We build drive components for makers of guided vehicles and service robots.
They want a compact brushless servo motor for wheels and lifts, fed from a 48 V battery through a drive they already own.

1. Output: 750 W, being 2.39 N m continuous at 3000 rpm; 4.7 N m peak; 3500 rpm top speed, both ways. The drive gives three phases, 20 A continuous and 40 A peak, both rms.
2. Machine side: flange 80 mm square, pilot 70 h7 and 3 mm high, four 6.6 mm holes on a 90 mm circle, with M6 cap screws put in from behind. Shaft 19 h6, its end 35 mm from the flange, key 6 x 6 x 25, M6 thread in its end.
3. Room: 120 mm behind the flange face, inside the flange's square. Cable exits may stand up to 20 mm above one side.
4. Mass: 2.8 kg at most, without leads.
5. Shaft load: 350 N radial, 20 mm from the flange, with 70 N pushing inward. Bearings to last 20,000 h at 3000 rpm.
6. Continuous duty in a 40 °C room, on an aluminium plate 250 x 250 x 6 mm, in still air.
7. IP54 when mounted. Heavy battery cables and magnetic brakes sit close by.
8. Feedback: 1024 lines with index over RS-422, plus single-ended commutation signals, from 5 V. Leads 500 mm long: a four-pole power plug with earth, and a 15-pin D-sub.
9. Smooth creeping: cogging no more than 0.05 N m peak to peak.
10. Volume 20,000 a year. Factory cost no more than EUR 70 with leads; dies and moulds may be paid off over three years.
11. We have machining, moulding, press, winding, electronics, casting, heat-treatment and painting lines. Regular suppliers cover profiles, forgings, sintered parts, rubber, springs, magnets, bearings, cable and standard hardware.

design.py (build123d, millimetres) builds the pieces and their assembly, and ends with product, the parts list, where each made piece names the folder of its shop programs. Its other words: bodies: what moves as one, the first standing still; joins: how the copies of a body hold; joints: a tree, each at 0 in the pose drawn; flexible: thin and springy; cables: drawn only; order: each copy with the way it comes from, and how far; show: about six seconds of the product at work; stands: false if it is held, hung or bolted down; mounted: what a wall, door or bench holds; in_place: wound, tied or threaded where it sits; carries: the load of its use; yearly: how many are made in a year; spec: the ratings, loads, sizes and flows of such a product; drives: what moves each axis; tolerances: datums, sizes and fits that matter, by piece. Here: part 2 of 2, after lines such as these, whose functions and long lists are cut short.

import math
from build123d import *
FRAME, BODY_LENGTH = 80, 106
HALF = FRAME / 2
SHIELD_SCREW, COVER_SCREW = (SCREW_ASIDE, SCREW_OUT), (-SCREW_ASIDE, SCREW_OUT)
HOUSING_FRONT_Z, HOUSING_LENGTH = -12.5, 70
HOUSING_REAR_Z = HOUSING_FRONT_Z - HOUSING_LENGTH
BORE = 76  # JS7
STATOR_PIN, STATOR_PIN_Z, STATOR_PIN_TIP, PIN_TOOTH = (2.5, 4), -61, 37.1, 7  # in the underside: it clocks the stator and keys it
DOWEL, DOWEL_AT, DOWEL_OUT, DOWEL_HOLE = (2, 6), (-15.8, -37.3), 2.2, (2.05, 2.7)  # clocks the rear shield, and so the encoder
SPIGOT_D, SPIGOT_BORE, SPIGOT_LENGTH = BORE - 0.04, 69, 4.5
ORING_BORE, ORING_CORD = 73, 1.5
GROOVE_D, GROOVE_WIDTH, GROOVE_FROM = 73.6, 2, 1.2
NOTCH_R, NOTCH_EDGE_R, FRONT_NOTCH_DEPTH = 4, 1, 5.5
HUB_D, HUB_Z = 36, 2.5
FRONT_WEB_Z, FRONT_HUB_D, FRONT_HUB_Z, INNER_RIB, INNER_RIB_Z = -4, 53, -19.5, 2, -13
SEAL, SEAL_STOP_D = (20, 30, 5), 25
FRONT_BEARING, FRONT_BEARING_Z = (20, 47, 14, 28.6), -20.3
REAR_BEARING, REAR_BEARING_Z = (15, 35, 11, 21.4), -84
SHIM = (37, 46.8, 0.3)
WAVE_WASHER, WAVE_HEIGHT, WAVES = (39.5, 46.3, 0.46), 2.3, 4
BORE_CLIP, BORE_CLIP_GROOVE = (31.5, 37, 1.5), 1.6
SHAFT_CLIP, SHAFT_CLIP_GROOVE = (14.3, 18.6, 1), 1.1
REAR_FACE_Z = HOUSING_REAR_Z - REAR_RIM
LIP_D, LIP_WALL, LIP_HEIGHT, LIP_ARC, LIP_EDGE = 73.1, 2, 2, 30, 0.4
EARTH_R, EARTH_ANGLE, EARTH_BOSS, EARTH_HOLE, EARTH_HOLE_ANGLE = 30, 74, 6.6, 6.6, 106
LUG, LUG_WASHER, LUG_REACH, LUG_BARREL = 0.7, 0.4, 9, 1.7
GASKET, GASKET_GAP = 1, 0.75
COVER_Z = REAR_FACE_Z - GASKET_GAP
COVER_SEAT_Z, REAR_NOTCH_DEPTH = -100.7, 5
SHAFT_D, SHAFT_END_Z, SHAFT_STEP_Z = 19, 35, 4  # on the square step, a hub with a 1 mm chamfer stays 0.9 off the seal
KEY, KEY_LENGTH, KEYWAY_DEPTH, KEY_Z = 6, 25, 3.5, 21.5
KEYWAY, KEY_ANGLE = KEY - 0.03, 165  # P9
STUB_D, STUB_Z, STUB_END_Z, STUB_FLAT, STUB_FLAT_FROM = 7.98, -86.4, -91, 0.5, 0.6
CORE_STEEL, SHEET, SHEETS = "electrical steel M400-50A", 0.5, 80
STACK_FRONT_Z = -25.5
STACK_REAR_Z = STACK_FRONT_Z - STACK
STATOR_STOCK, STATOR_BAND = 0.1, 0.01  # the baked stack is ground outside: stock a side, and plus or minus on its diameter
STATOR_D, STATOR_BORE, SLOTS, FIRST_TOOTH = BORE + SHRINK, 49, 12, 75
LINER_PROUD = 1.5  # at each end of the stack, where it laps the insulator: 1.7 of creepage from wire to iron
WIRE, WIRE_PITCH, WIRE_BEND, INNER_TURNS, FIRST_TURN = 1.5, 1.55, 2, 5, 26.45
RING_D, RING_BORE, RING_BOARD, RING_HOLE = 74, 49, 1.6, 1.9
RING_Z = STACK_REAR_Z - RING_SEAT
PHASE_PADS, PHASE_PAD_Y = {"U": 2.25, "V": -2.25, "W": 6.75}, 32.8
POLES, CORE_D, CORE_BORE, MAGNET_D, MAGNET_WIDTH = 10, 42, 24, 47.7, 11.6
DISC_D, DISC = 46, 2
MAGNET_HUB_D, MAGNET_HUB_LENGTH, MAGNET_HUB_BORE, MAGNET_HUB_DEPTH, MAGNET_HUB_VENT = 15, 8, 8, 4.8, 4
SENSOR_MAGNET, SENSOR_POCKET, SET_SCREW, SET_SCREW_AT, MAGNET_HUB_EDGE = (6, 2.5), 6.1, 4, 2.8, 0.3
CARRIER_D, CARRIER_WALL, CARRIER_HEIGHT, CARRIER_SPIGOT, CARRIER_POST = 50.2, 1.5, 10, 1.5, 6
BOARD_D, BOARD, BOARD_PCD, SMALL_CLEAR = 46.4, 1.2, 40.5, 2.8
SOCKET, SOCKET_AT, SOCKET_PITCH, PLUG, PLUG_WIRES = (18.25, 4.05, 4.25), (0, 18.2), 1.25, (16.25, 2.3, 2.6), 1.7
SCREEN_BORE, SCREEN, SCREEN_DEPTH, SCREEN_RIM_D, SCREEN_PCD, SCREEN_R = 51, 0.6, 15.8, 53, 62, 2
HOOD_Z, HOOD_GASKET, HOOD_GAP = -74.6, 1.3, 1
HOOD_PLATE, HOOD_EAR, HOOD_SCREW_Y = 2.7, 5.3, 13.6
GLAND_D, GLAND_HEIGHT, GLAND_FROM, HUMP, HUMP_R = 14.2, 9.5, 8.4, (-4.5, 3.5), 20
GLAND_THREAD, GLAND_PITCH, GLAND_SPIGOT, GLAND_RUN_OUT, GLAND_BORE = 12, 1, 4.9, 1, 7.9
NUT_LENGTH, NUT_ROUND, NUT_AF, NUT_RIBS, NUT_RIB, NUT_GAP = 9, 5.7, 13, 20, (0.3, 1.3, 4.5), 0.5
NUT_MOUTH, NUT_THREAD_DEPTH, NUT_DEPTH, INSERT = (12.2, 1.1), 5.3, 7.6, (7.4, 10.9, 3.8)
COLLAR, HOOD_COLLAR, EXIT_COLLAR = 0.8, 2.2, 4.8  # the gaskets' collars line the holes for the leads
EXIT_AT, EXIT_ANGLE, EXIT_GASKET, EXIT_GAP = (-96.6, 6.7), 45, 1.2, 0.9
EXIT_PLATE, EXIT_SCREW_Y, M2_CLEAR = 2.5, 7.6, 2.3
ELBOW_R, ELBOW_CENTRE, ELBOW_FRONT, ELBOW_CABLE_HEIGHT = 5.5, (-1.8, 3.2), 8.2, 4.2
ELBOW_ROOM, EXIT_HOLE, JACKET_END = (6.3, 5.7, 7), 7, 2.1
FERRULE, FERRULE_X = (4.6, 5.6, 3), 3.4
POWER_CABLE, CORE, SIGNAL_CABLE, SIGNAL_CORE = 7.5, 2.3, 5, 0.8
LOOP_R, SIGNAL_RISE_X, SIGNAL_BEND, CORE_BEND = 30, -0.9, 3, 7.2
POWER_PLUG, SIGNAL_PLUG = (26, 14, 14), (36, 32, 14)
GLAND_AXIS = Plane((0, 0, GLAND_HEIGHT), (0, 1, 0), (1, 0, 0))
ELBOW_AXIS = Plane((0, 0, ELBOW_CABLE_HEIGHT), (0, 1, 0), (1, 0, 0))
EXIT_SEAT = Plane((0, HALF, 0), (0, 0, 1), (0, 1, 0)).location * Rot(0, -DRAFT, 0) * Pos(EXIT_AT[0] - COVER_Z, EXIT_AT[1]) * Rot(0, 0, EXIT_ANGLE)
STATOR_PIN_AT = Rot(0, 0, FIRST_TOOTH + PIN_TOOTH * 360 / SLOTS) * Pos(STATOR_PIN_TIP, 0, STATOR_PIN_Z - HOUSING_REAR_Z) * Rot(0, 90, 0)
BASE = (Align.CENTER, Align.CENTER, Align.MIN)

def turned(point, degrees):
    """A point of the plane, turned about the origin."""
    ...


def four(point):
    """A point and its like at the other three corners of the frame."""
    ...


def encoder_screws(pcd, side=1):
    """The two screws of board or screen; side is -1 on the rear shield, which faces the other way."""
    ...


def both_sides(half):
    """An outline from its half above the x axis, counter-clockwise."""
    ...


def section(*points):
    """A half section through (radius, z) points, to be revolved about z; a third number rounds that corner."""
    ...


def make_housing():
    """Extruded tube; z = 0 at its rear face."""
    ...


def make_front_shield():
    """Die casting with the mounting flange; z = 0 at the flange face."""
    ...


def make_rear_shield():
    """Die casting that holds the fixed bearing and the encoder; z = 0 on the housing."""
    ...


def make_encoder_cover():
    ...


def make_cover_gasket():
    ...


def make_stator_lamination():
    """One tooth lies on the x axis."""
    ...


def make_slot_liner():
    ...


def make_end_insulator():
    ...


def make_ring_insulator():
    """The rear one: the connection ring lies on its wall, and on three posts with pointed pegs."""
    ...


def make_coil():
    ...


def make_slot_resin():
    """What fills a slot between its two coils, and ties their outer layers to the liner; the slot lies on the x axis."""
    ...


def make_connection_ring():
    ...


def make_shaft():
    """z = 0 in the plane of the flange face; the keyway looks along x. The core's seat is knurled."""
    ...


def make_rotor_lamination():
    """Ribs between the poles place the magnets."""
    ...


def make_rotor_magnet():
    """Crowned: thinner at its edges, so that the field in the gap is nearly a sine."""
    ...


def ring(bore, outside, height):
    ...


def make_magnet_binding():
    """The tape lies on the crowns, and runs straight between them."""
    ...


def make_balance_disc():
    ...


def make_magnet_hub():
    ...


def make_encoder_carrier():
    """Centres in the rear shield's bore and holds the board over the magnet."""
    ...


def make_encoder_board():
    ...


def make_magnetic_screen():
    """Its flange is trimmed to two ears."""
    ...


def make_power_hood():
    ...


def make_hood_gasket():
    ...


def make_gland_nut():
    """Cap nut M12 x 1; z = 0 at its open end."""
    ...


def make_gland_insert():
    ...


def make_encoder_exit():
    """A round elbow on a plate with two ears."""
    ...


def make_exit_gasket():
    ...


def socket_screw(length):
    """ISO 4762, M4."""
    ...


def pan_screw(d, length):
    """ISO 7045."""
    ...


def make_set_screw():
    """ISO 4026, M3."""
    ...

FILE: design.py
def inner_ring(bearing):
    bore, _, width, outside = bearing
    r, middle = outside / 2, width / 2
    with BuildPart() as part:
        revolve(section((bore / 2, 0), (r, 0), (r, middle - 1), (r + 0.8, middle - 1), (r + 0.8, middle + 1), (r, middle + 1), (r, width),
                        (bore / 2, width)), Axis.Z)
    return part.part


def outer_ring(bearing):
    _, outside, width, inner = bearing
    r, rim, middle = inner / 2 + 0.3, outside / 2, width / 2
    with BuildPart() as part:
        revolve(section((r, 0), (rim - 0.3, 0), (rim, 0.3), (rim, width - 0.3), (rim - 0.3, width), (r, width), (r, middle + 1.03),
                        (r + 0.6, middle + 1.03), (r + 0.6, middle - 1.03), (r, middle - 1.03)), Axis.Z)
    return part.part


def circlip(bore, outside, thickness, lugs):
    """An open ring with a plier lug at each end, centred on the radius lugs."""
    with BuildPart() as part:
        with BuildSketch():
            Circle(outside / 2)
            Circle(bore / 2, mode=Mode.SUBTRACT)
            with Locations((lugs, 2.6), (lugs, -2.6)):
                Circle(1.5)
                Circle(0.7, mode=Mode.SUBTRACT)
            Rectangle(outside, 2.4, align=(Align.MIN, Align.CENTER), mode=Mode.SUBTRACT)
        extrude(amount=thickness)
    return part.part


def make_wave_washer():
    bore, outside, thickness = WAVE_WASHER
    r, swing, steps = (bore + outside) / 4, (WAVE_HEIGHT - thickness) / 2, 12 * WAVES
    with BuildPart() as part:
        for k in range(steps + 1):
            angle = k * 356 / steps
            height = WAVE_HEIGHT / 2 + swing * math.cos(math.radians(WAVES * angle))
            with BuildSketch(Plane(origin=(*turned((r, 0), angle), height), x_dir=(*turned((1, 0), angle), 0), z_dir=(*turned((0, -1), angle), 0))):
                Rectangle((outside - bore) / 2, thickness)
        loft()
    return part.part


def make_shaft_seal():
    """DIN 3760 A; its open side, with the lip, faces out."""
    r, outer, width = SEAL[0] / 2, SEAL[1] / 2, SEAL[2]
    with BuildPart() as part:
        revolve(section((outer - 0.4, 0), (outer, 0.6), (outer, width), (outer - 1.2, width), (outer - 1.2, 1.3), (r + 1.7, 1.3), (r + 1.7, 2.4),
                        (r + 2.5, 3), (r + 2.5, width - 0.6), (r + 0.9, width - 0.4), (r - 0.15, width - 1.4), (r + 0.6, 1.5), (r + 0.6, 0)), Axis.Z)
    return part.part


def make_key():
    with BuildPart() as part:
        with BuildSketch():
            SlotOverall(KEY_LENGTH, KEY)
        extrude(amount=KEY)
        chamfer(part.faces().sort_by(Axis.Z)[-1].edges() + part.faces().sort_by(Axis.Z)[0].edges(), 0.3)
    return part.part


def make_sensor_magnet():
    with BuildPart() as part:
        Cylinder(SENSOR_MAGNET[0] / 2, SENSOR_MAGNET[1], align=BASE)
        chamfer(part.edges().filter_by(GeomType.CIRCLE), 0.15)
    return part.part


def dowel_pin(d, length):
    with BuildPart() as part:
        Cylinder(d / 2, length, align=BASE)
        chamfer(part.edges().filter_by(GeomType.CIRCLE), d / 10)
    return part.part


def make_cable_ferrule():
    """As crimped, on the jacket and the folded-back braid."""
    bore, flats, length = FERRULE
    with BuildPart() as part:
        with BuildSketch():
            RegularPolygon(flats / 2, 6, major_radius=False)
            Circle(bore / 2, mode=Mode.SUBTRACT)
        extrude(amount=length)
    return part.part


def make_earth_lug():
    with BuildPart() as part:
        Cylinder(2.8, LUG, align=BASE)
        Box(6, 3, LUG, align=(Align.MIN, Align.CENTER, Align.MIN))
        with BuildSketch(Plane.YZ.offset(LUG_REACH / 2)):
            with Locations((0, LUG_BARREL)):
                Circle(1.75)
                Circle(CORE / 2 + 0.05, mode=Mode.SUBTRACT)
        extrude(amount=LUG_REACH / 2)
        Hole(1.6)
    return part.part


def make_earth_washer():
    """DIN 6797 A for M3, as pressed flat."""
    with BuildPart() as part:
        with BuildSketch():
            Circle(3)
            Circle(1.6, mode=Mode.SUBTRACT)
            with PolarLocations(3, 6):
                Rectangle(1.4, 1.2, mode=Mode.SUBTRACT)
        extrude(amount=LUG_WASHER)
    return part.part


def make_encoder_socket():
    """JST GH, 12 ways, side entry; its mouth looks along y."""
    width, depth, height = SOCKET
    with BuildPart() as part:
        Box(width, depth, height, align=BASE)
        with Locations((0, 0.5, PLUG_WIRES)):
            Box(PLUG[0] - 1, depth - 1, PLUG[2] - 0.4, mode=Mode.SUBTRACT)
    return part.part


def make_encoder_plug():
    """Its latch, on top, is pressed to draw it; the hooks are left out."""
    depth, height = SOCKET[1:]
    with BuildPart() as part:
        with Locations((0, 0.5, PLUG_WIRES)):
            Box(PLUG[0] - 1, depth - 1, PLUG[2] - 0.4)
        with Locations((0, (depth + PLUG[1]) / 2, PLUG_WIRES)):
            Box(*PLUG)
            Box(PLUG[0] / 3, PLUG[1], height - PLUG_WIRES, align=BASE)
    return part.part


def make_power_plug():
    """Four poles, 2 x 2, one of them square as a key, with a latch at each side; the cable enters at x = 0."""
    length, width, height = POWER_PLUG
    with BuildPart() as part:
        Box(length, width, height, align=(Align.MIN, Align.CENTER, Align.CENTER))
        fillet(part.edges().filter_by(Axis.X), 1)
        with BuildSketch(Plane.YZ.offset(length)):
            with GridLocations(6.2, 6.2, 2, 2):
                Circle(2.7)
            with Locations((3.1, -3.1)):
                Rectangle(5.4, 5.4)
            with GridLocations(6.2, 6.2, 2, 2):
                Circle(1.4, mode=Mode.SUBTRACT)
        extrude(amount=8)
        with BuildSketch():
            Polygon((15, 6), (17, 6), (17, 8.5), (31, 8.5), (31, 7.5), (34, 9.7), (15, 9.7), align=None)
            mirror(about=Plane.XZ)
        extrude(amount=3, both=True)
    return part.part


def make_signal_plug():
    """D-sub, 15 pins in three rows, in its hood; the cable enters at x = 0."""
    length, width, height = SIGNAL_PLUG
    with BuildPart() as part:
        with BuildSketch():
            Polygon(*both_sides([(0, 5), (12, 10), (length - 6, 10), (length - 6, width / 2), (length, width / 2)]), align=None)
        extrude(amount=height / 2, both=True)
        with BuildSketch(Plane.YZ.offset(length)) as shell:
            Trapezoid(17.7, 9, 80)
            fillet(shell.vertices(), 2)
            offset(amount=-0.5, mode=Mode.SUBTRACT)
            with GridLocations(2.3, 2, 5, 3):
                Circle(0.4)
            with Locations((12.5, 0), (-12.5, 0)):
                Circle(1.4)
        extrude(amount=6)
    return part.part


# ---------------------------------------------------------------- places

AXIS = Pos(0, 0, HALF) * Plane.YZ.location  # the motor lies on a flat side, its shaft end toward +x
BACK = Rot(0, 180, 0)


def at(z, angle=0):
    return AXIS * Pos(0, 0, z) * Rot(0, 0, angle)


HOOD_FOOT_AT = Pos(HOOD_Z, 0, FRAME)
HOOD_AT = HOOD_FOOT_AT * Pos(0, 0, HOOD_GAP)
GLAND_AT = HOOD_AT * GLAND_AXIS.offset(GLAND_FROM).location
EXIT_FOOT_AT = at(COVER_Z) * EXIT_SEAT
EXIT_PLACE = EXIT_FOOT_AT * Pos(0, 0, EXIT_GAP)
HUB_AT = at(STUB_Z, KEY_ANGLE) * Rot(180, 0, 0)
ENCODER_AT = at(REAR_FACE_Z, 180) * BACK  # its socket looks down, away from the exit
BOARD_AT = ENCODER_AT * Pos(0, 0, CARRIER_HEIGHT)
SOCKET_PLACE = BOARD_AT * Pos(*SOCKET_AT, BOARD)
LUG_AT = at(REAR_FACE_Z - LIP_HEIGHT, EARTH_ANGLE) * Pos(EARTH_R, 0) * Rot(0, 0, 90 + (EARTH_HOLE_ANGLE - EARTH_ANGLE) / 2) * Rot(180, 0, 0)
POWER_PLUG_AT = Pos(-42, 64, POWER_PLUG[2] / 2) * Rot(0, 0, 180)
SIGNAL_PLUG_AT = Pos(-24, 96, SIGNAL_PLUG[2] / 2)
TEETH = [FIRST_TOOTH + k * 360 / SLOTS for k in range(SLOTS)]

if __name__ == "__main__":
    stator_lamination, rotor_lamination = make_stator_lamination(), make_rotor_lamination()
    liner, resin, coil, magnet, disc = make_slot_liner(), make_slot_resin(), make_coil(), make_rotor_magnet(), make_balance_disc()
    o_ring = Solid.make_torus((ORING_BORE + ORING_CORD) / 2, ORING_CORD / 2)
    front_screw, rear_screw, cover_screw = socket_screw(16), socket_screw(12), socket_screw(25)
    hood_screw, exit_screw, board_screw, screen_screw = pan_screw(2, 10), pan_screw(2, 6), pan_screw(2.5, 16), pan_screw(2.5, 6)
    groove = GROOVE_FROM + GROOVE_WIDTH / 2
    assembly = Compound(children=[
        at(HOUSING_REAR_Z) * make_housing(),  # Housing-1
        at(0) * make_front_shield(),  # Front shield-1
        at(HOUSING_REAR_Z) * make_rear_shield(),  # Rear shield-1
        at(COVER_Z) * make_encoder_cover(),  # Encoder cover-1
        at(REAR_FACE_Z - GASKET) * make_cover_gasket(),  # Cover gasket-1
        *[at(z) * o_ring for z in (HOUSING_FRONT_Z - groove, HOUSING_REAR_Z + groove)],  # Shield O-ring
        *[at(-FRONT_NOTCH_DEPTH) * Pos(*p) * front_screw for p in four(SHIELD_SCREW)],  # Front screw
        *[at(REAR_FACE_Z) * Pos(*p) * BACK * rear_screw for p in four(SHIELD_SCREW)],  # Rear screw
        *[at(COVER_SEAT_Z) * Pos(*p) * BACK * cover_screw for p in four(COVER_SCREW)],  # Cover screw
        at(HOUSING_REAR_Z) * STATOR_PIN_AT * dowel_pin(*STATOR_PIN),  # Stator pin-1
        at(HOUSING_REAR_Z - DOWEL_OUT) * Pos(*DOWEL_AT) * dowel_pin(*DOWEL),  # Shield dowel-1
        *[at(STACK_REAR_Z + k * SHEET, FIRST_TOOTH) * stator_lamination for k in range(SHEETS)],  # Stator lamination
        *[at(STACK_REAR_Z - LINER_PROUD, angle + 180 / SLOTS) * liner for angle in TEETH],  # Slot liner
        at(STACK_FRONT_Z, FIRST_TOOTH) * make_end_insulator(),  # End insulator-1
        at(STACK_REAR_Z, FIRST_TOOTH) * Rot(180, 0, 0) * make_ring_insulator(),  # Ring insulator-1
        *[at(STACK_REAR_Z, angle) * Pos(FIRST_TURN, 0) * coil for angle in TEETH],  # Coil
        *[at(STACK_REAR_Z, angle + 180 / SLOTS) * resin for angle in TEETH],  # Slot resin
        at(RING_Z) * BACK * make_connection_ring(),  # Connection ring-1
        at(0, KEY_ANGLE) * make_shaft(),  # Shaft-1
        at(KEY_Z, KEY_ANGLE) * Pos(SHAFT_D / 2 - KEYWAY_DEPTH, 0) * Rot(0, 90, 0) * make_key(),  # Key-1
        *[at(STACK_FRONT_Z - (k + 1) * SHEET, KEY_ANGLE) * rotor_lamination for k in range(SHEETS)],  # Rotor lamination
        *[at(STACK_REAR_Z, KEY_ANGLE + k * 360 / POLES) * magnet for k in range(POLES)],  # Rotor magnet
        at(STACK_REAR_Z, KEY_ANGLE) * make_magnet_binding(),  # Magnet binding-1
        *[at(z) * disc for z in (STACK_FRONT_Z, STACK_REAR_Z - DISC)],  # Balance disc
        at(FRONT_BEARING_Z) * inner_ring(FRONT_BEARING),  # Front bearing inner-1
        at(FRONT_BEARING_Z) * outer_ring(FRONT_BEARING),  # Front bearing outer-1
        at(REAR_BEARING_Z) * inner_ring(REAR_BEARING),  # Rear bearing inner-1
        at(REAR_BEARING_Z) * outer_ring(REAR_BEARING),  # Rear bearing outer-1
        at(FRONT_WEB_Z - SHIM[2]) * ring(*SHIM),  # Shim-1
        at(FRONT_WEB_Z - SHIM[2] - WAVE_HEIGHT) * make_wave_washer(),  # Wave washer-1
        at(REAR_BEARING_Z + REAR_BEARING[2]) * circlip(*BORE_CLIP, 15),  # Bore circlip-1
        at(REAR_BEARING_Z - SHAFT_CLIP[2]) * circlip(*SHAFT_CLIP, 8.7),  # Shaft circlip-1
        at(HUB_Z - SEAL[2]) * make_shaft_seal(),  # Shaft seal-1
        HUB_AT * make_magnet_hub(),  # Magnet hub-1
        HUB_AT * Pos(STUB_D / 2 - STUB_FLAT + SET_SCREW, 0, SET_SCREW_AT) * Rot(0, 90, 0) * make_set_screw(),  # Set screw-1
        HUB_AT * Pos(0, 0, MAGNET_HUB_LENGTH - SENSOR_MAGNET[1]) * make_sensor_magnet(),  # Sensor magnet-1
        ENCODER_AT * make_encoder_carrier(),  # Encoder carrier-1
        BOARD_AT * make_encoder_board(),  # Encoder board-1
        *[BOARD_AT * Pos(*p, BOARD) * board_screw for p in encoder_screws(BOARD_PCD)],  # Board screw
        SOCKET_PLACE * make_encoder_socket(),  # Encoder socket-1
        SOCKET_PLACE * make_encoder_plug(),  # Encoder plug-1
        ENCODER_AT * make_magnetic_screen(),  # Magnetic screen-1
        *[ENCODER_AT * Pos(*p, SCREEN) * screen_screw for p in encoder_screws(SCREEN_PCD)],  # Screen screw
        LUG_AT * make_earth_lug(),  # Earth lug-1
        LUG_AT * Pos(0, 0, LUG) * make_earth_washer(),  # Earth washer-1
        LUG_AT * Pos(0, 0, LUG + LUG_WASHER) * pan_screw(3, 6),  # Earth screw-1
        HOOD_FOOT_AT * make_hood_gasket(),  # Hood gasket-1
        HOOD_AT * make_power_hood(),  # Power hood-1
        *[HOOD_AT * Pos(0, side * HOOD_SCREW_Y, HOOD_EAR) * hood_screw for side in (1, -1)],  # Hood screw
        GLAND_AT * Pos(0, 0, GLAND_SPIGOT) * make_gland_insert(),  # Gland insert-1
        GLAND_AT * Pos(0, 0, NUT_GAP) * make_gland_nut(),  # Gland nut-1
        EXIT_FOOT_AT * make_exit_gasket(),  # Exit gasket-1
        EXIT_PLACE * make_encoder_exit(),  # Encoder exit-1
        EXIT_PLACE * ELBOW_AXIS.offset(FERRULE_X).location * make_cable_ferrule(),  # Cable ferrule-1
        *[EXIT_PLACE * Pos(0, side * EXIT_SCREW_Y, EXIT_PLATE) * exit_screw for side in (1, -1)],  # Exit screw
        POWER_PLUG_AT * make_power_plug(),  # Power plug-1
        SIGNAL_PLUG_AT * make_signal_plug(),  # Signal plug-1
    ])


def copies(name, count):
    return [f"{name}-{k + 1}" for k in range(count)]


def put(names, way, travel):
    return {"put": [names] if isinstance(names, str) else names, "from": list(way), "travel": travel}


def run(place, *points):
    """A cable's way through (point, direction) pairs that are given in a piece's coordinates."""
    return [["frame", list((place * Pos(p)).position), list(((place * Pos(d)).position - place.position).normalized())] for p, d in points]


def core_way(start, end, straight=0):
    """From a terminal up through the housing's slot and round into the jacket, at (y, z) from the gland's axis."""
    y, z = end[0], FRAME + HOOD_GAP + GLAND_HEIGHT + end[1]
    x, rise = start[0], Vector(0, y - start[1], z - start[2]).normalized()
    return run(Pos(), (Vector(start) + rise * straight, rise), (Vector(x, y, z) - rise * CORE_BEND, rise), ((x + CORE_BEND, y, z), FRONT),
               ((JACKET_X, y, z), FRONT))


def earth_way():
    """From the lug through the rear shield's hole, and up beside the phases."""
    y, z = turned((EARTH_R, 0), EARTH_HOLE_ANGLE)
    return (run(LUG_AT, ((LUG_REACH - 3, 0, LUG_BARREL), FRONT), ((LUG_REACH, 0, LUG_BARREL), FRONT))
            + run(Pos(), ((CORE_X - CORE_BEND, y, HALF + z), FRONT)) + core_way((CORE_X, y, HALF + z), (-LAY, -LAY), CORE_BEND))


def signal_way(k):
    """Core k leaves the plug by the screen's notch, and goes half round the screen: this slack lets the cover be laid aside."""
    way, height, fan = (5.5 - k) * SOCKET_PITCH, PLUG_WIRES, LOOP_R - 1.5 - SOCKET_AT[1] + 0.3 * (11 - k)
    along, aside = turned((1.25, 0), 40 * k) if k < 9 else turned((0.5, 0), 120 * k)  # its place in the lay
    a, b = turned((along, aside), -EXIT_ANGLE)
    x, z, station = SIGNAL_RISE_X + a, ELBOW_CABLE_HEIGHT - a, EXIT_AT[0] + SIGNAL_RISE_X + along
    return (run(SOCKET_PLACE, ((way, SOCKET[1] / 2 + PLUG[1], height), (0, 1, 0)), ((way, fan - 4, height), (0, 1, 0)), ((way - 4, fan, height), (-1, 0, 0)))
            + run(at(station), *[((*turned((LOOP_R - aside, 0), angle), 0), (*turned((0, -1), angle), 0)) for angle in (225, 180, 135, 90)])
            + run(EXIT_PLACE, ((x, b, -EXIT_GAP - EXIT_COLLAR), UP), ((x, b, z - SIGNAL_BEND), UP), ((x + SIGNAL_BEND, b, z), FRONT),
                  ((FERRULE_X + 1, b, z), FRONT)))


FRONT, REAR, UP, DOWN = (1, 0, 0), (-1, 0, 0), (0, 0, 1), (0, 0, -1)
JACKET_X, CORE_X, LAY = HOOD_Z + GLAND_FROM + 1, RING_Z - RING_BOARD - CORE / 2, 1.2
EXIT_UP = tuple((EXIT_PLACE * Pos(UP)).position - EXIT_PLACE.position)
PIN_OUT = (0, *turned((1, 0), TEETH[PIN_TOOTH]))
KEY_OUT = (0, *turned((1, 0), KEY_ANGLE))
BLACK = "#2c2d33 paint"


def made(folder, material, finish, **more):
    return {"folder": folder, "material": material, "finish": finish, **more}


def thread(male, a, b):
    return {"threads": [{"male": male, "d": GLAND_THREAD, "pitch": GLAND_PITCH, "from": a, "to": b}]}


stator_sheets, rotor_sheets = copies("Stator lamination", SHEETS), copies("Rotor lamination", SHEETS)
coils, liners, magnets = copies("Coil", SLOTS), copies("Slot liner", SLOTS), copies("Rotor magnet", POLES)
resins = copies("Slot resin", SLOTS)

product = {
    "name": "750 W 48 V brushless servo motor, 80 mm frame",
    "yearly": 20000,
    "pieces": {
        "Housing": made("housing", "aluminium 6063-T6", BLACK),
        "Front shield": made("front_shield", "aluminium A380", BLACK),
        "Rear shield": made("rear_shield", "aluminium A380", BLACK),
        "Encoder cover": made("encoder_cover", "aluminium A380", BLACK),
        "Cover gasket": made("cover_gasket", "silicone", "#d8304a rubber"),
        # Both sheets come out of one die, the rotor's from the stator's bore. The strip is bought coated with insulating
        # bonding varnish; each stack is baked under a press to 40 +-0.2
        "Stator lamination": made("stator_lamination", CORE_STEEL, "steel"),
        "Rotor lamination": made("rotor_lamination", CORE_STEEL, "steel"),
        "Slot liner": made("slot_liner", "PET", "white plastic"),  # class F laminate of polyester film and fleece
        "End insulator": made("end_insulator", "PBT-GF30 V0", "black plastic"),
        "Ring insulator": made("ring_insulator", "PBT-GF30 V0", "black plastic"),
        "Coil": made("coil", "copper", "copper", flexible=True),  # soft enamelled wire, wound on its tooth
        # The wound stator is impregnated and cured with its ring on; the resin between the turns and on the coils' ends is left out
        "Slot resin": {"bought": "impregnating epoxy resin, class F", "material": "epoxy resin", "finish": "#c89a48 plastic", "grams": 1.5},
        "Connection ring": made("connection_ring", "FR4", "green plastic"),
        "Shaft": made("shaft", "steel C45", "steel"),
        "Balance disc": made("balance_disc", "brass C260", "brass"),  # drilled as each rotor needs when it is balanced
        "Magnet hub": made("magnet_hub", "brass C360", "brass"),
        "Encoder carrier": made("encoder_carrier", "PBT-GF30", "black plastic"),
        "Encoder board": made("encoder_board", "FR4", "green plastic"),
        "Magnetic screen": made("magnetic_screen", "steel DC01", "zinc steel"),
        "Power hood": made("power_hood", "PA6-GF30", "#26272b plastic",
                           **thread(True, [GLAND_FROM + GLAND_RUN_OUT, 0, GLAND_HEIGHT], [GLAND_FROM + GLAND_SPIGOT, 0, GLAND_HEIGHT])),
        "Hood gasket": made("hood_gasket", "silicone", "black rubber"),
        "Gland nut": made("gland_nut", "PA6", "#26272b plastic", **thread(False, [0, 0, NUT_MOUTH[1]], [0, 0, NUT_THREAD_DEPTH])),
        "Gland insert": made("gland_insert", "rubber NBR", "black rubber"),
        "Encoder exit": made("encoder_exit", "PA6-GF30", "#26272b plastic"),
        "Exit gasket": made("exit_gasket", "silicone", "black rubber"),
        "Rotor magnet": {"bought": "NdFeB N38SH arc magnet 11.6 x 2.8 x 40, crown R14, nickel plated", "material": "steel", "finish": "nickel", "grams": 9.3},
        "Magnet binding": {"bought": "glass banding tape 0.15, class F", "material": "glass fibre", "finish": "#d8c89a plastic", "grams": 1.7},
        "Sensor magnet": {"bought": "NdFeB N35SH disc magnet 6 x 2.5, magnetised across, 150 C", "material": "steel", "finish": "nickel", "grams": 0.5},
        # Each bearing is one sealed, greased unit, listed as its two rings
        "Front bearing inner": {"bought": "BEARING 6204", "grams": 40},
        "Front bearing outer": {"bought": "BEARING 6204", "grams": 66},
        "Rear bearing inner": {"bought": "BEARING 6202", "grams": 16},
        "Rear bearing outer": {"bought": "BEARING 6202", "grams": 29},
        "Shim": {"bought": "shim ring DIN 988 37 x 47 x 0.3", "material": "steel", "finish": "steel", "grams": 1.5},
        "Wave washer": {"bought": "wave spring for 47 mm bearings, free 3.8, 120 N at 2", "material": "spring steel", "finish": "blackened steel", "grams": 1.7, "flexible": True},
        "Bore circlip": {"bought": "circlip DIN 472 35 x 1.5", "material": "spring steel", "finish": "blackened steel", "grams": 3.5, "flexible": True},
        "Shaft circlip": {"bought": "circlip DIN 471 15 x 1", "material": "spring steel", "finish": "blackened steel", "grams": 0.8, "flexible": True},
        "Shaft seal": {"bought": "lip seal DIN 3760 A 20 x 30 x 5", "material": "rubber FKM", "finish": "#8a4434 rubber", "grams": 4},  # 0.2 larger outside when free
        "Shield O-ring": {"bought": "ORING 73x1.5", "material": "silicone"},
        "Stator pin": {"bought": "dowel pin DIN 7 2.5 m6 x 4", "material": "stainless steel 303", "finish": "steel", "grams": 0.15},
        "Shield dowel": {"bought": "ISO2338 2x6"},
        "Key": {"bought": "parallel key DIN 6885 A 6 x 6 x 25", "material": "steel C45", "finish": "steel", "grams": 6.7},
        # All screws but the earth's carry an adhesive patch (DIN 267-27), which locks them and seals the four M2 holes.
        # M4 are tightened to 1.2 N m on the cover and 2 N m on the shields, M2 to 0.12 N m.
        "Front screw": {"bought": "ISO4762 M4x16", "finish": "zinc steel"},
        "Rear screw": {"bought": "ISO4762 M4x12", "finish": "zinc steel"},
        "Cover screw": {"bought": "ISO4762 M4x25", "finish": "zinc steel"},
        "Hood screw": {"bought": "ISO7045 M2x10", "finish": "zinc steel"},
        "Exit screw": {"bought": "ISO7045 M2x6", "finish": "zinc steel"},
        "Board screw": {"bought": "ISO7045 M2.5x16"},
        "Screen screw": {"bought": "ISO7045 M2.5x6"},
        "Earth screw": {"bought": "ISO7045 M3x6"},
        "Earth washer": {"bought": "toothed lock washer DIN 6797 A 3.2", "material": "spring steel", "finish": "zinc steel", "grams": 0.05},
        "Set screw": {"bought": "ISO4026 M3x4"},
        "Cable ferrule": {"bought": "hexagon crimp ring for 5 mm cable, 3 long", "material": "brass", "finish": "tin", "grams": 0.3},
        "Earth lug": {"bought": "ring terminal M3 for 2.5 mm2", "material": "copper", "finish": "tin", "grams": 0.4},
        "Encoder socket": {"bought": "socket JST SM12B-GHS-TB, 12 ways, 1 A, 105 C", "material": "PA9T", "finish": "#e8e0c8 plastic", "grams": 0.4},
        "Encoder plug": {"bought": "keyed, latching plug JST GHR-12V-S, 12 ways, 1 A, 105 C", "material": "PBT", "finish": "white plastic", "grams": 0.2},
        "Power plug": {"bought": "keyed power plug, 2 x 2 poles, 25 A (40 A peak)", "material": "PA6", "finish": "white plastic", "grams": 12},
        "Signal plug": {"bought": "D-sub plug DE-15 male with hood", "material": "ABS", "finish": "black plastic", "grams": 22},
    },
    "bodies": {
        "frame": ["Housing-1"],
        "rotor": ["Shaft-1", "Key-1", *rotor_sheets, *magnets, "Magnet binding-1", *copies("Balance disc", 2), "Front bearing inner-1",
                  "Rear bearing inner-1", "Shaft circlip-1", "Magnet hub-1", "Set screw-1", "Sensor magnet-1"],
    },
    "joins": [
        *[[a, b, "glue"] for sheets in (stator_sheets, rotor_sheets) for a, b in zip(sheets, sheets[1:])],  # baked bonding varnish
        *[[sheet, "Housing-1", "press"] for sheet in stator_sheets],  # shrunk in
        ["Stator pin-1", "Housing-1", "press"], ["Shield dowel-1", "Housing-1", "press"],
        *[[resin, other, "glue"] for k, resin in enumerate(resins) for other in (liners[k], coils[k], coils[(k + 1) % SLOTS])],
        *[[sheet, "Shaft-1", "press"] for sheet in rotor_sheets + copies("Balance disc", 2)],
        *[[coil, "Connection ring-1", "solder"] for coil in coils],
        # The magnets are bedded in epoxy on the core, between its ribs; only their bonds to discs and binding are listed
        *[[magnet, other, "glue"] for magnet in magnets for other in ("Balance disc-1", "Balance disc-2", "Magnet binding-1")],
        ["Front bearing inner-1", "Shaft-1", "press"], ["Rear bearing inner-1", "Shaft-1", "press"], ["Key-1", "Shaft-1", "press"],
        ["Bore circlip-1", "Rear shield-1", "snap"], ["Shaft circlip-1", "Shaft-1", "snap"], ["Shaft seal-1", "Front shield-1", "press"],
        ["Sensor magnet-1", "Magnet hub-1", "glue"], ["Encoder socket-1", "Encoder board-1", "solder"],
        ["Encoder exit-1", "Cable ferrule-1", "overmould"],
        ["Encoder plug-1", "Encoder socket-1", "press"],  # it is latched as well
    ],
    "joints": [{"name": "shaft", "type": "hinge", "on": "frame", "moves": "rotor", "at": [0, 0, HALF], "axis": [1, 0, 0]}],
    "drives": [{"joint": "shaft", "by": [stator_sheets[SHEETS // 2], "Rotor magnet-1"], "rated": 2.39, "peak": 4.7, "speed": 3500 * 6, "brake": False}],
    # Power: three phases from the outside 48 V drive, 20 A rated and 40 A peak, by the power plug and three 14 AWG cores to the
    #   connection ring and its twelve coils. The fourth core passes the rear shield and earths it from the encoder's side.
    # Signal: 5 V, 0.1 A from the same drive, by the D-sub and the shielded cable to the encoder board, which returns A, B and Z
    #   as RS-422 pairs, and U, V and W.
    # There is no brake, fan, fuse or stop button: the drive limits the current, and its contactor cuts the fused supply.
    # The encoder's contacts go into their plug once the cores are threaded through the cover.
    # The cores' insulation is ETFE (150 C), the jackets are PUR.
    "cables": [
        {"d": CORE, "finish": "red plastic", "through": core_way((CORE_X, PHASE_PADS["U"], HALF + PHASE_PAD_Y - 1), (LAY, LAY))},
        {"d": CORE, "finish": "blue plastic", "through": core_way((CORE_X, PHASE_PADS["V"], HALF + PHASE_PAD_Y - 1), (-LAY, LAY))},
        {"d": CORE, "finish": "black plastic", "through": core_way((CORE_X, PHASE_PADS["W"], HALF + PHASE_PAD_Y - 1), (LAY, -LAY))},
        {"d": CORE, "finish": "#a8c020 plastic", "through": earth_way()},
        {"d": POWER_CABLE, "finish": "black rubber", "through":
            run(GLAND_AT, ((0, 0, 0), UP), ((0, 0, NUT_LENGTH + 1), UP))
            + run(Pos(), ((-39, 7, 89), (1, 1, -0.15)), ((-24, 28, 83), (0.5, 1, -0.45)), ((-15, 53, 57), (0.1, 0.45, -1)), ((-16, 62, 32), (-0.15, 0.2, -1)))
            + run(POWER_PLUG_AT, ((0, 0, 0), FRONT))},
        # 5 V, 0 V, nine signals and the shield's drain
        *[{"d": SIGNAL_CORE, "finish": f"{colour} plastic", "through": signal_way(k)} for k, colour in enumerate(["red", "black"] + 10 * ["grey"])],
        {"d": SIGNAL_CABLE, "finish": "black rubber", "through":
            run(EXIT_PLACE, ((JACKET_END, 0, ELBOW_CABLE_HEIGHT), FRONT), ((10, 0, ELBOW_CABLE_HEIGHT), FRONT))
            + run(Pos(), ((-76.5, 27.5, 82.6), (1, 1, -0.4)), ((-62, 54, 60), (0.3, 0.8, -1)), ((-52, 86, 24), (0.4, 0.7, -0.9)))
            + run(SIGNAL_PLUG_AT, ((0, 0, 0), FRONT))},
    ],
    "order": [
        {"put": ["Housing-1"]}, put("Stator pin-1", PIN_OUT, 8), put("Shield dowel-1", REAR, 8),
        {"group": "stator", "steps": [
            {"put": [stator_sheets[0]]}, *[put(sheet, FRONT, 5) for sheet in stator_sheets[1:]],
            put("End insulator-1", FRONT, 10), put("Ring insulator-1", REAR, 10), put(liners, FRONT, 52),
            {"put": coils, "in_place": "wound"}, put("Connection ring-1", REAR, 10), {"put": resins, "in_place": "poured"}]},
        put("@stator", REAR, 70),  # the housing is warmed to 150 C, and the stack's notch runs along the pin
        # The power lead's four loose cores go through nut, insert, hood, gasket and slot; its jacket ends in the gland and stays
        # straight. With hood and gland tight, three cores are soldered to the ring through the housing's open rear.
        put("Hood gasket-1", UP, 5), put("Power hood-1", UP, 5), put(copies("Hood screw", 2), UP, 22),
        put("Gland insert-1", FRONT, 6), put("Gland nut-1", FRONT, 12),

        {"group": "rotor", "steps": [
            {"put": ["Shaft-1"]}, put("Balance disc-1", REAR, 72),
            {"group": "core", "steps": [{"put": [rotor_sheets[0]]}, *[put(sheet, REAR, 5) for sheet in rotor_sheets[1:]]]}, put("@core", REAR, 70),
            put(magnets, REAR, 45), put("Balance disc-2", REAR, 30), {"put": ["Magnet binding-1"], "in_place": "wound"},
            put(["Front bearing inner-1", "Front bearing outer-1"], FRONT, 60),
            {"group": "rear end", "steps": [
                {"put": ["Rear shield-1"]}, put("Shield O-ring-2", FRONT, 15), put(["Rear bearing inner-1", "Rear bearing outer-1"], FRONT, 20),
                put("Bore circlip-1", FRONT, 10)]},
            put("@rear end", REAR, 25), put("Shaft circlip-1", REAR, 12)]},  # pressed on by the bearing's inner ring, through the shield's bore
        # The rotor goes in on a guide, with its shield; the earth core's lug comes through the shield's hole, and is screwed down from behind
        put("@rotor", REAR, 120), put(copies("Rear screw", 4), REAR, 15),
        put("Earth lug-1", REAR, 15), put("Earth washer-1", REAR, 15), put("Earth screw-1", REAR, 20),
        {"group": "front end", "steps": [
            {"put": ["Front shield-1"]}, put("Shield O-ring-1", REAR, 10), put("Shim-1", REAR, 20), put("Wave washer-1", REAR, 20)]},
        put("@front end", FRONT, 60), put(copies("Front screw", 4), FRONT, 25), put("Shaft seal-1", FRONT, 42),  # over a sleeve on keyway and step
        {"group": "hub", "steps": [{"put": ["Magnet hub-1"]}, put("Sensor magnet-1", REAR, 5), put("Set screw-1", KEY_OUT, 6)]},
        put("@hub", REAR, 10), put("Encoder carrier-1", REAR, 12),
        {"group": "board", "steps": [{"put": ["Encoder board-1"]}, put("Encoder socket-1", REAR, 5)]},
        put("@board", REAR, 5), put(copies("Board screw", 2), REAR, 20),
        {"group": "cover", "steps": [
            {"put": ["Encoder cover-1"]}, put("Exit gasket-1", EXIT_UP, 8),
            {"group": "exit", "steps": [{"put": ["Cable ferrule-1"]}, put("Encoder exit-1", EXIT_UP, 10)]},
            put("@exit", EXIT_UP, 5), put(copies("Exit screw", 2), EXIT_UP, 15)]},
        # The plug is mated in the open, with the cover lying beside the motor on its lead
        put("Cover gasket-1", REAR, 20), put("Encoder plug-1", DOWN, 12), put("Magnetic screen-1", REAR, 20), put(copies("Screen screw", 2), REAR, 25),
        put("@cover", REAR, 22), put(copies("Cover screw", 4), REAR, 30),
        put("Key-1", KEY_OUT, 8), put(["Power plug-1", "Signal plug-1"], UP, 20),
    ],
    "show": [{"move": {"shaft": 90}, "seconds": 1}, {"move": {"shaft": -90}, "seconds": 1.2},
             {"move": {"shaft": 1080}, "seconds": 3, "steady": True}, {"move": {"shaft": 720}, "seconds": 1}],
    "stands": False,
    "mounted": ["Front shield-1"],  # bolted to the machine by its flange
    "carries": [{"on": ["Shaft-1"], "newtons": 350}, {"on": ["Shaft-1"], "newtons": 70, "way": [-1, 0, 0]}],
    # The stator's shrink fit; the housing is bored in one pass, on both sides of its land
    "tolerances": {
        "Stator lamination": {"features": [{"at": [STATOR_D / 2, 0, SHEET / 2], "size": [-STATOR_BAND, STATOR_BAND]}]},
        "Housing": {"features": [{"at": [BORE / 2, 0, z], "size": "JS7"} for z in (HOUSING_LENGTH / 2, HOUSING_LENGTH - SPIGOT_LENGTH)]},
    },
    "spec": {
        "grams": 2500,
        "size": [BODY_LENGTH + SHAFT_END_Z, None, None],
        "mates": [["Front shield-1", "PCD 90"], ["Shaft-1", "M6"]],
        "volts": 48, "watts": 750, "ip": 54,
        "loads": [{"joint": "shaft", "newton_metres": 4.7}],
    },
}
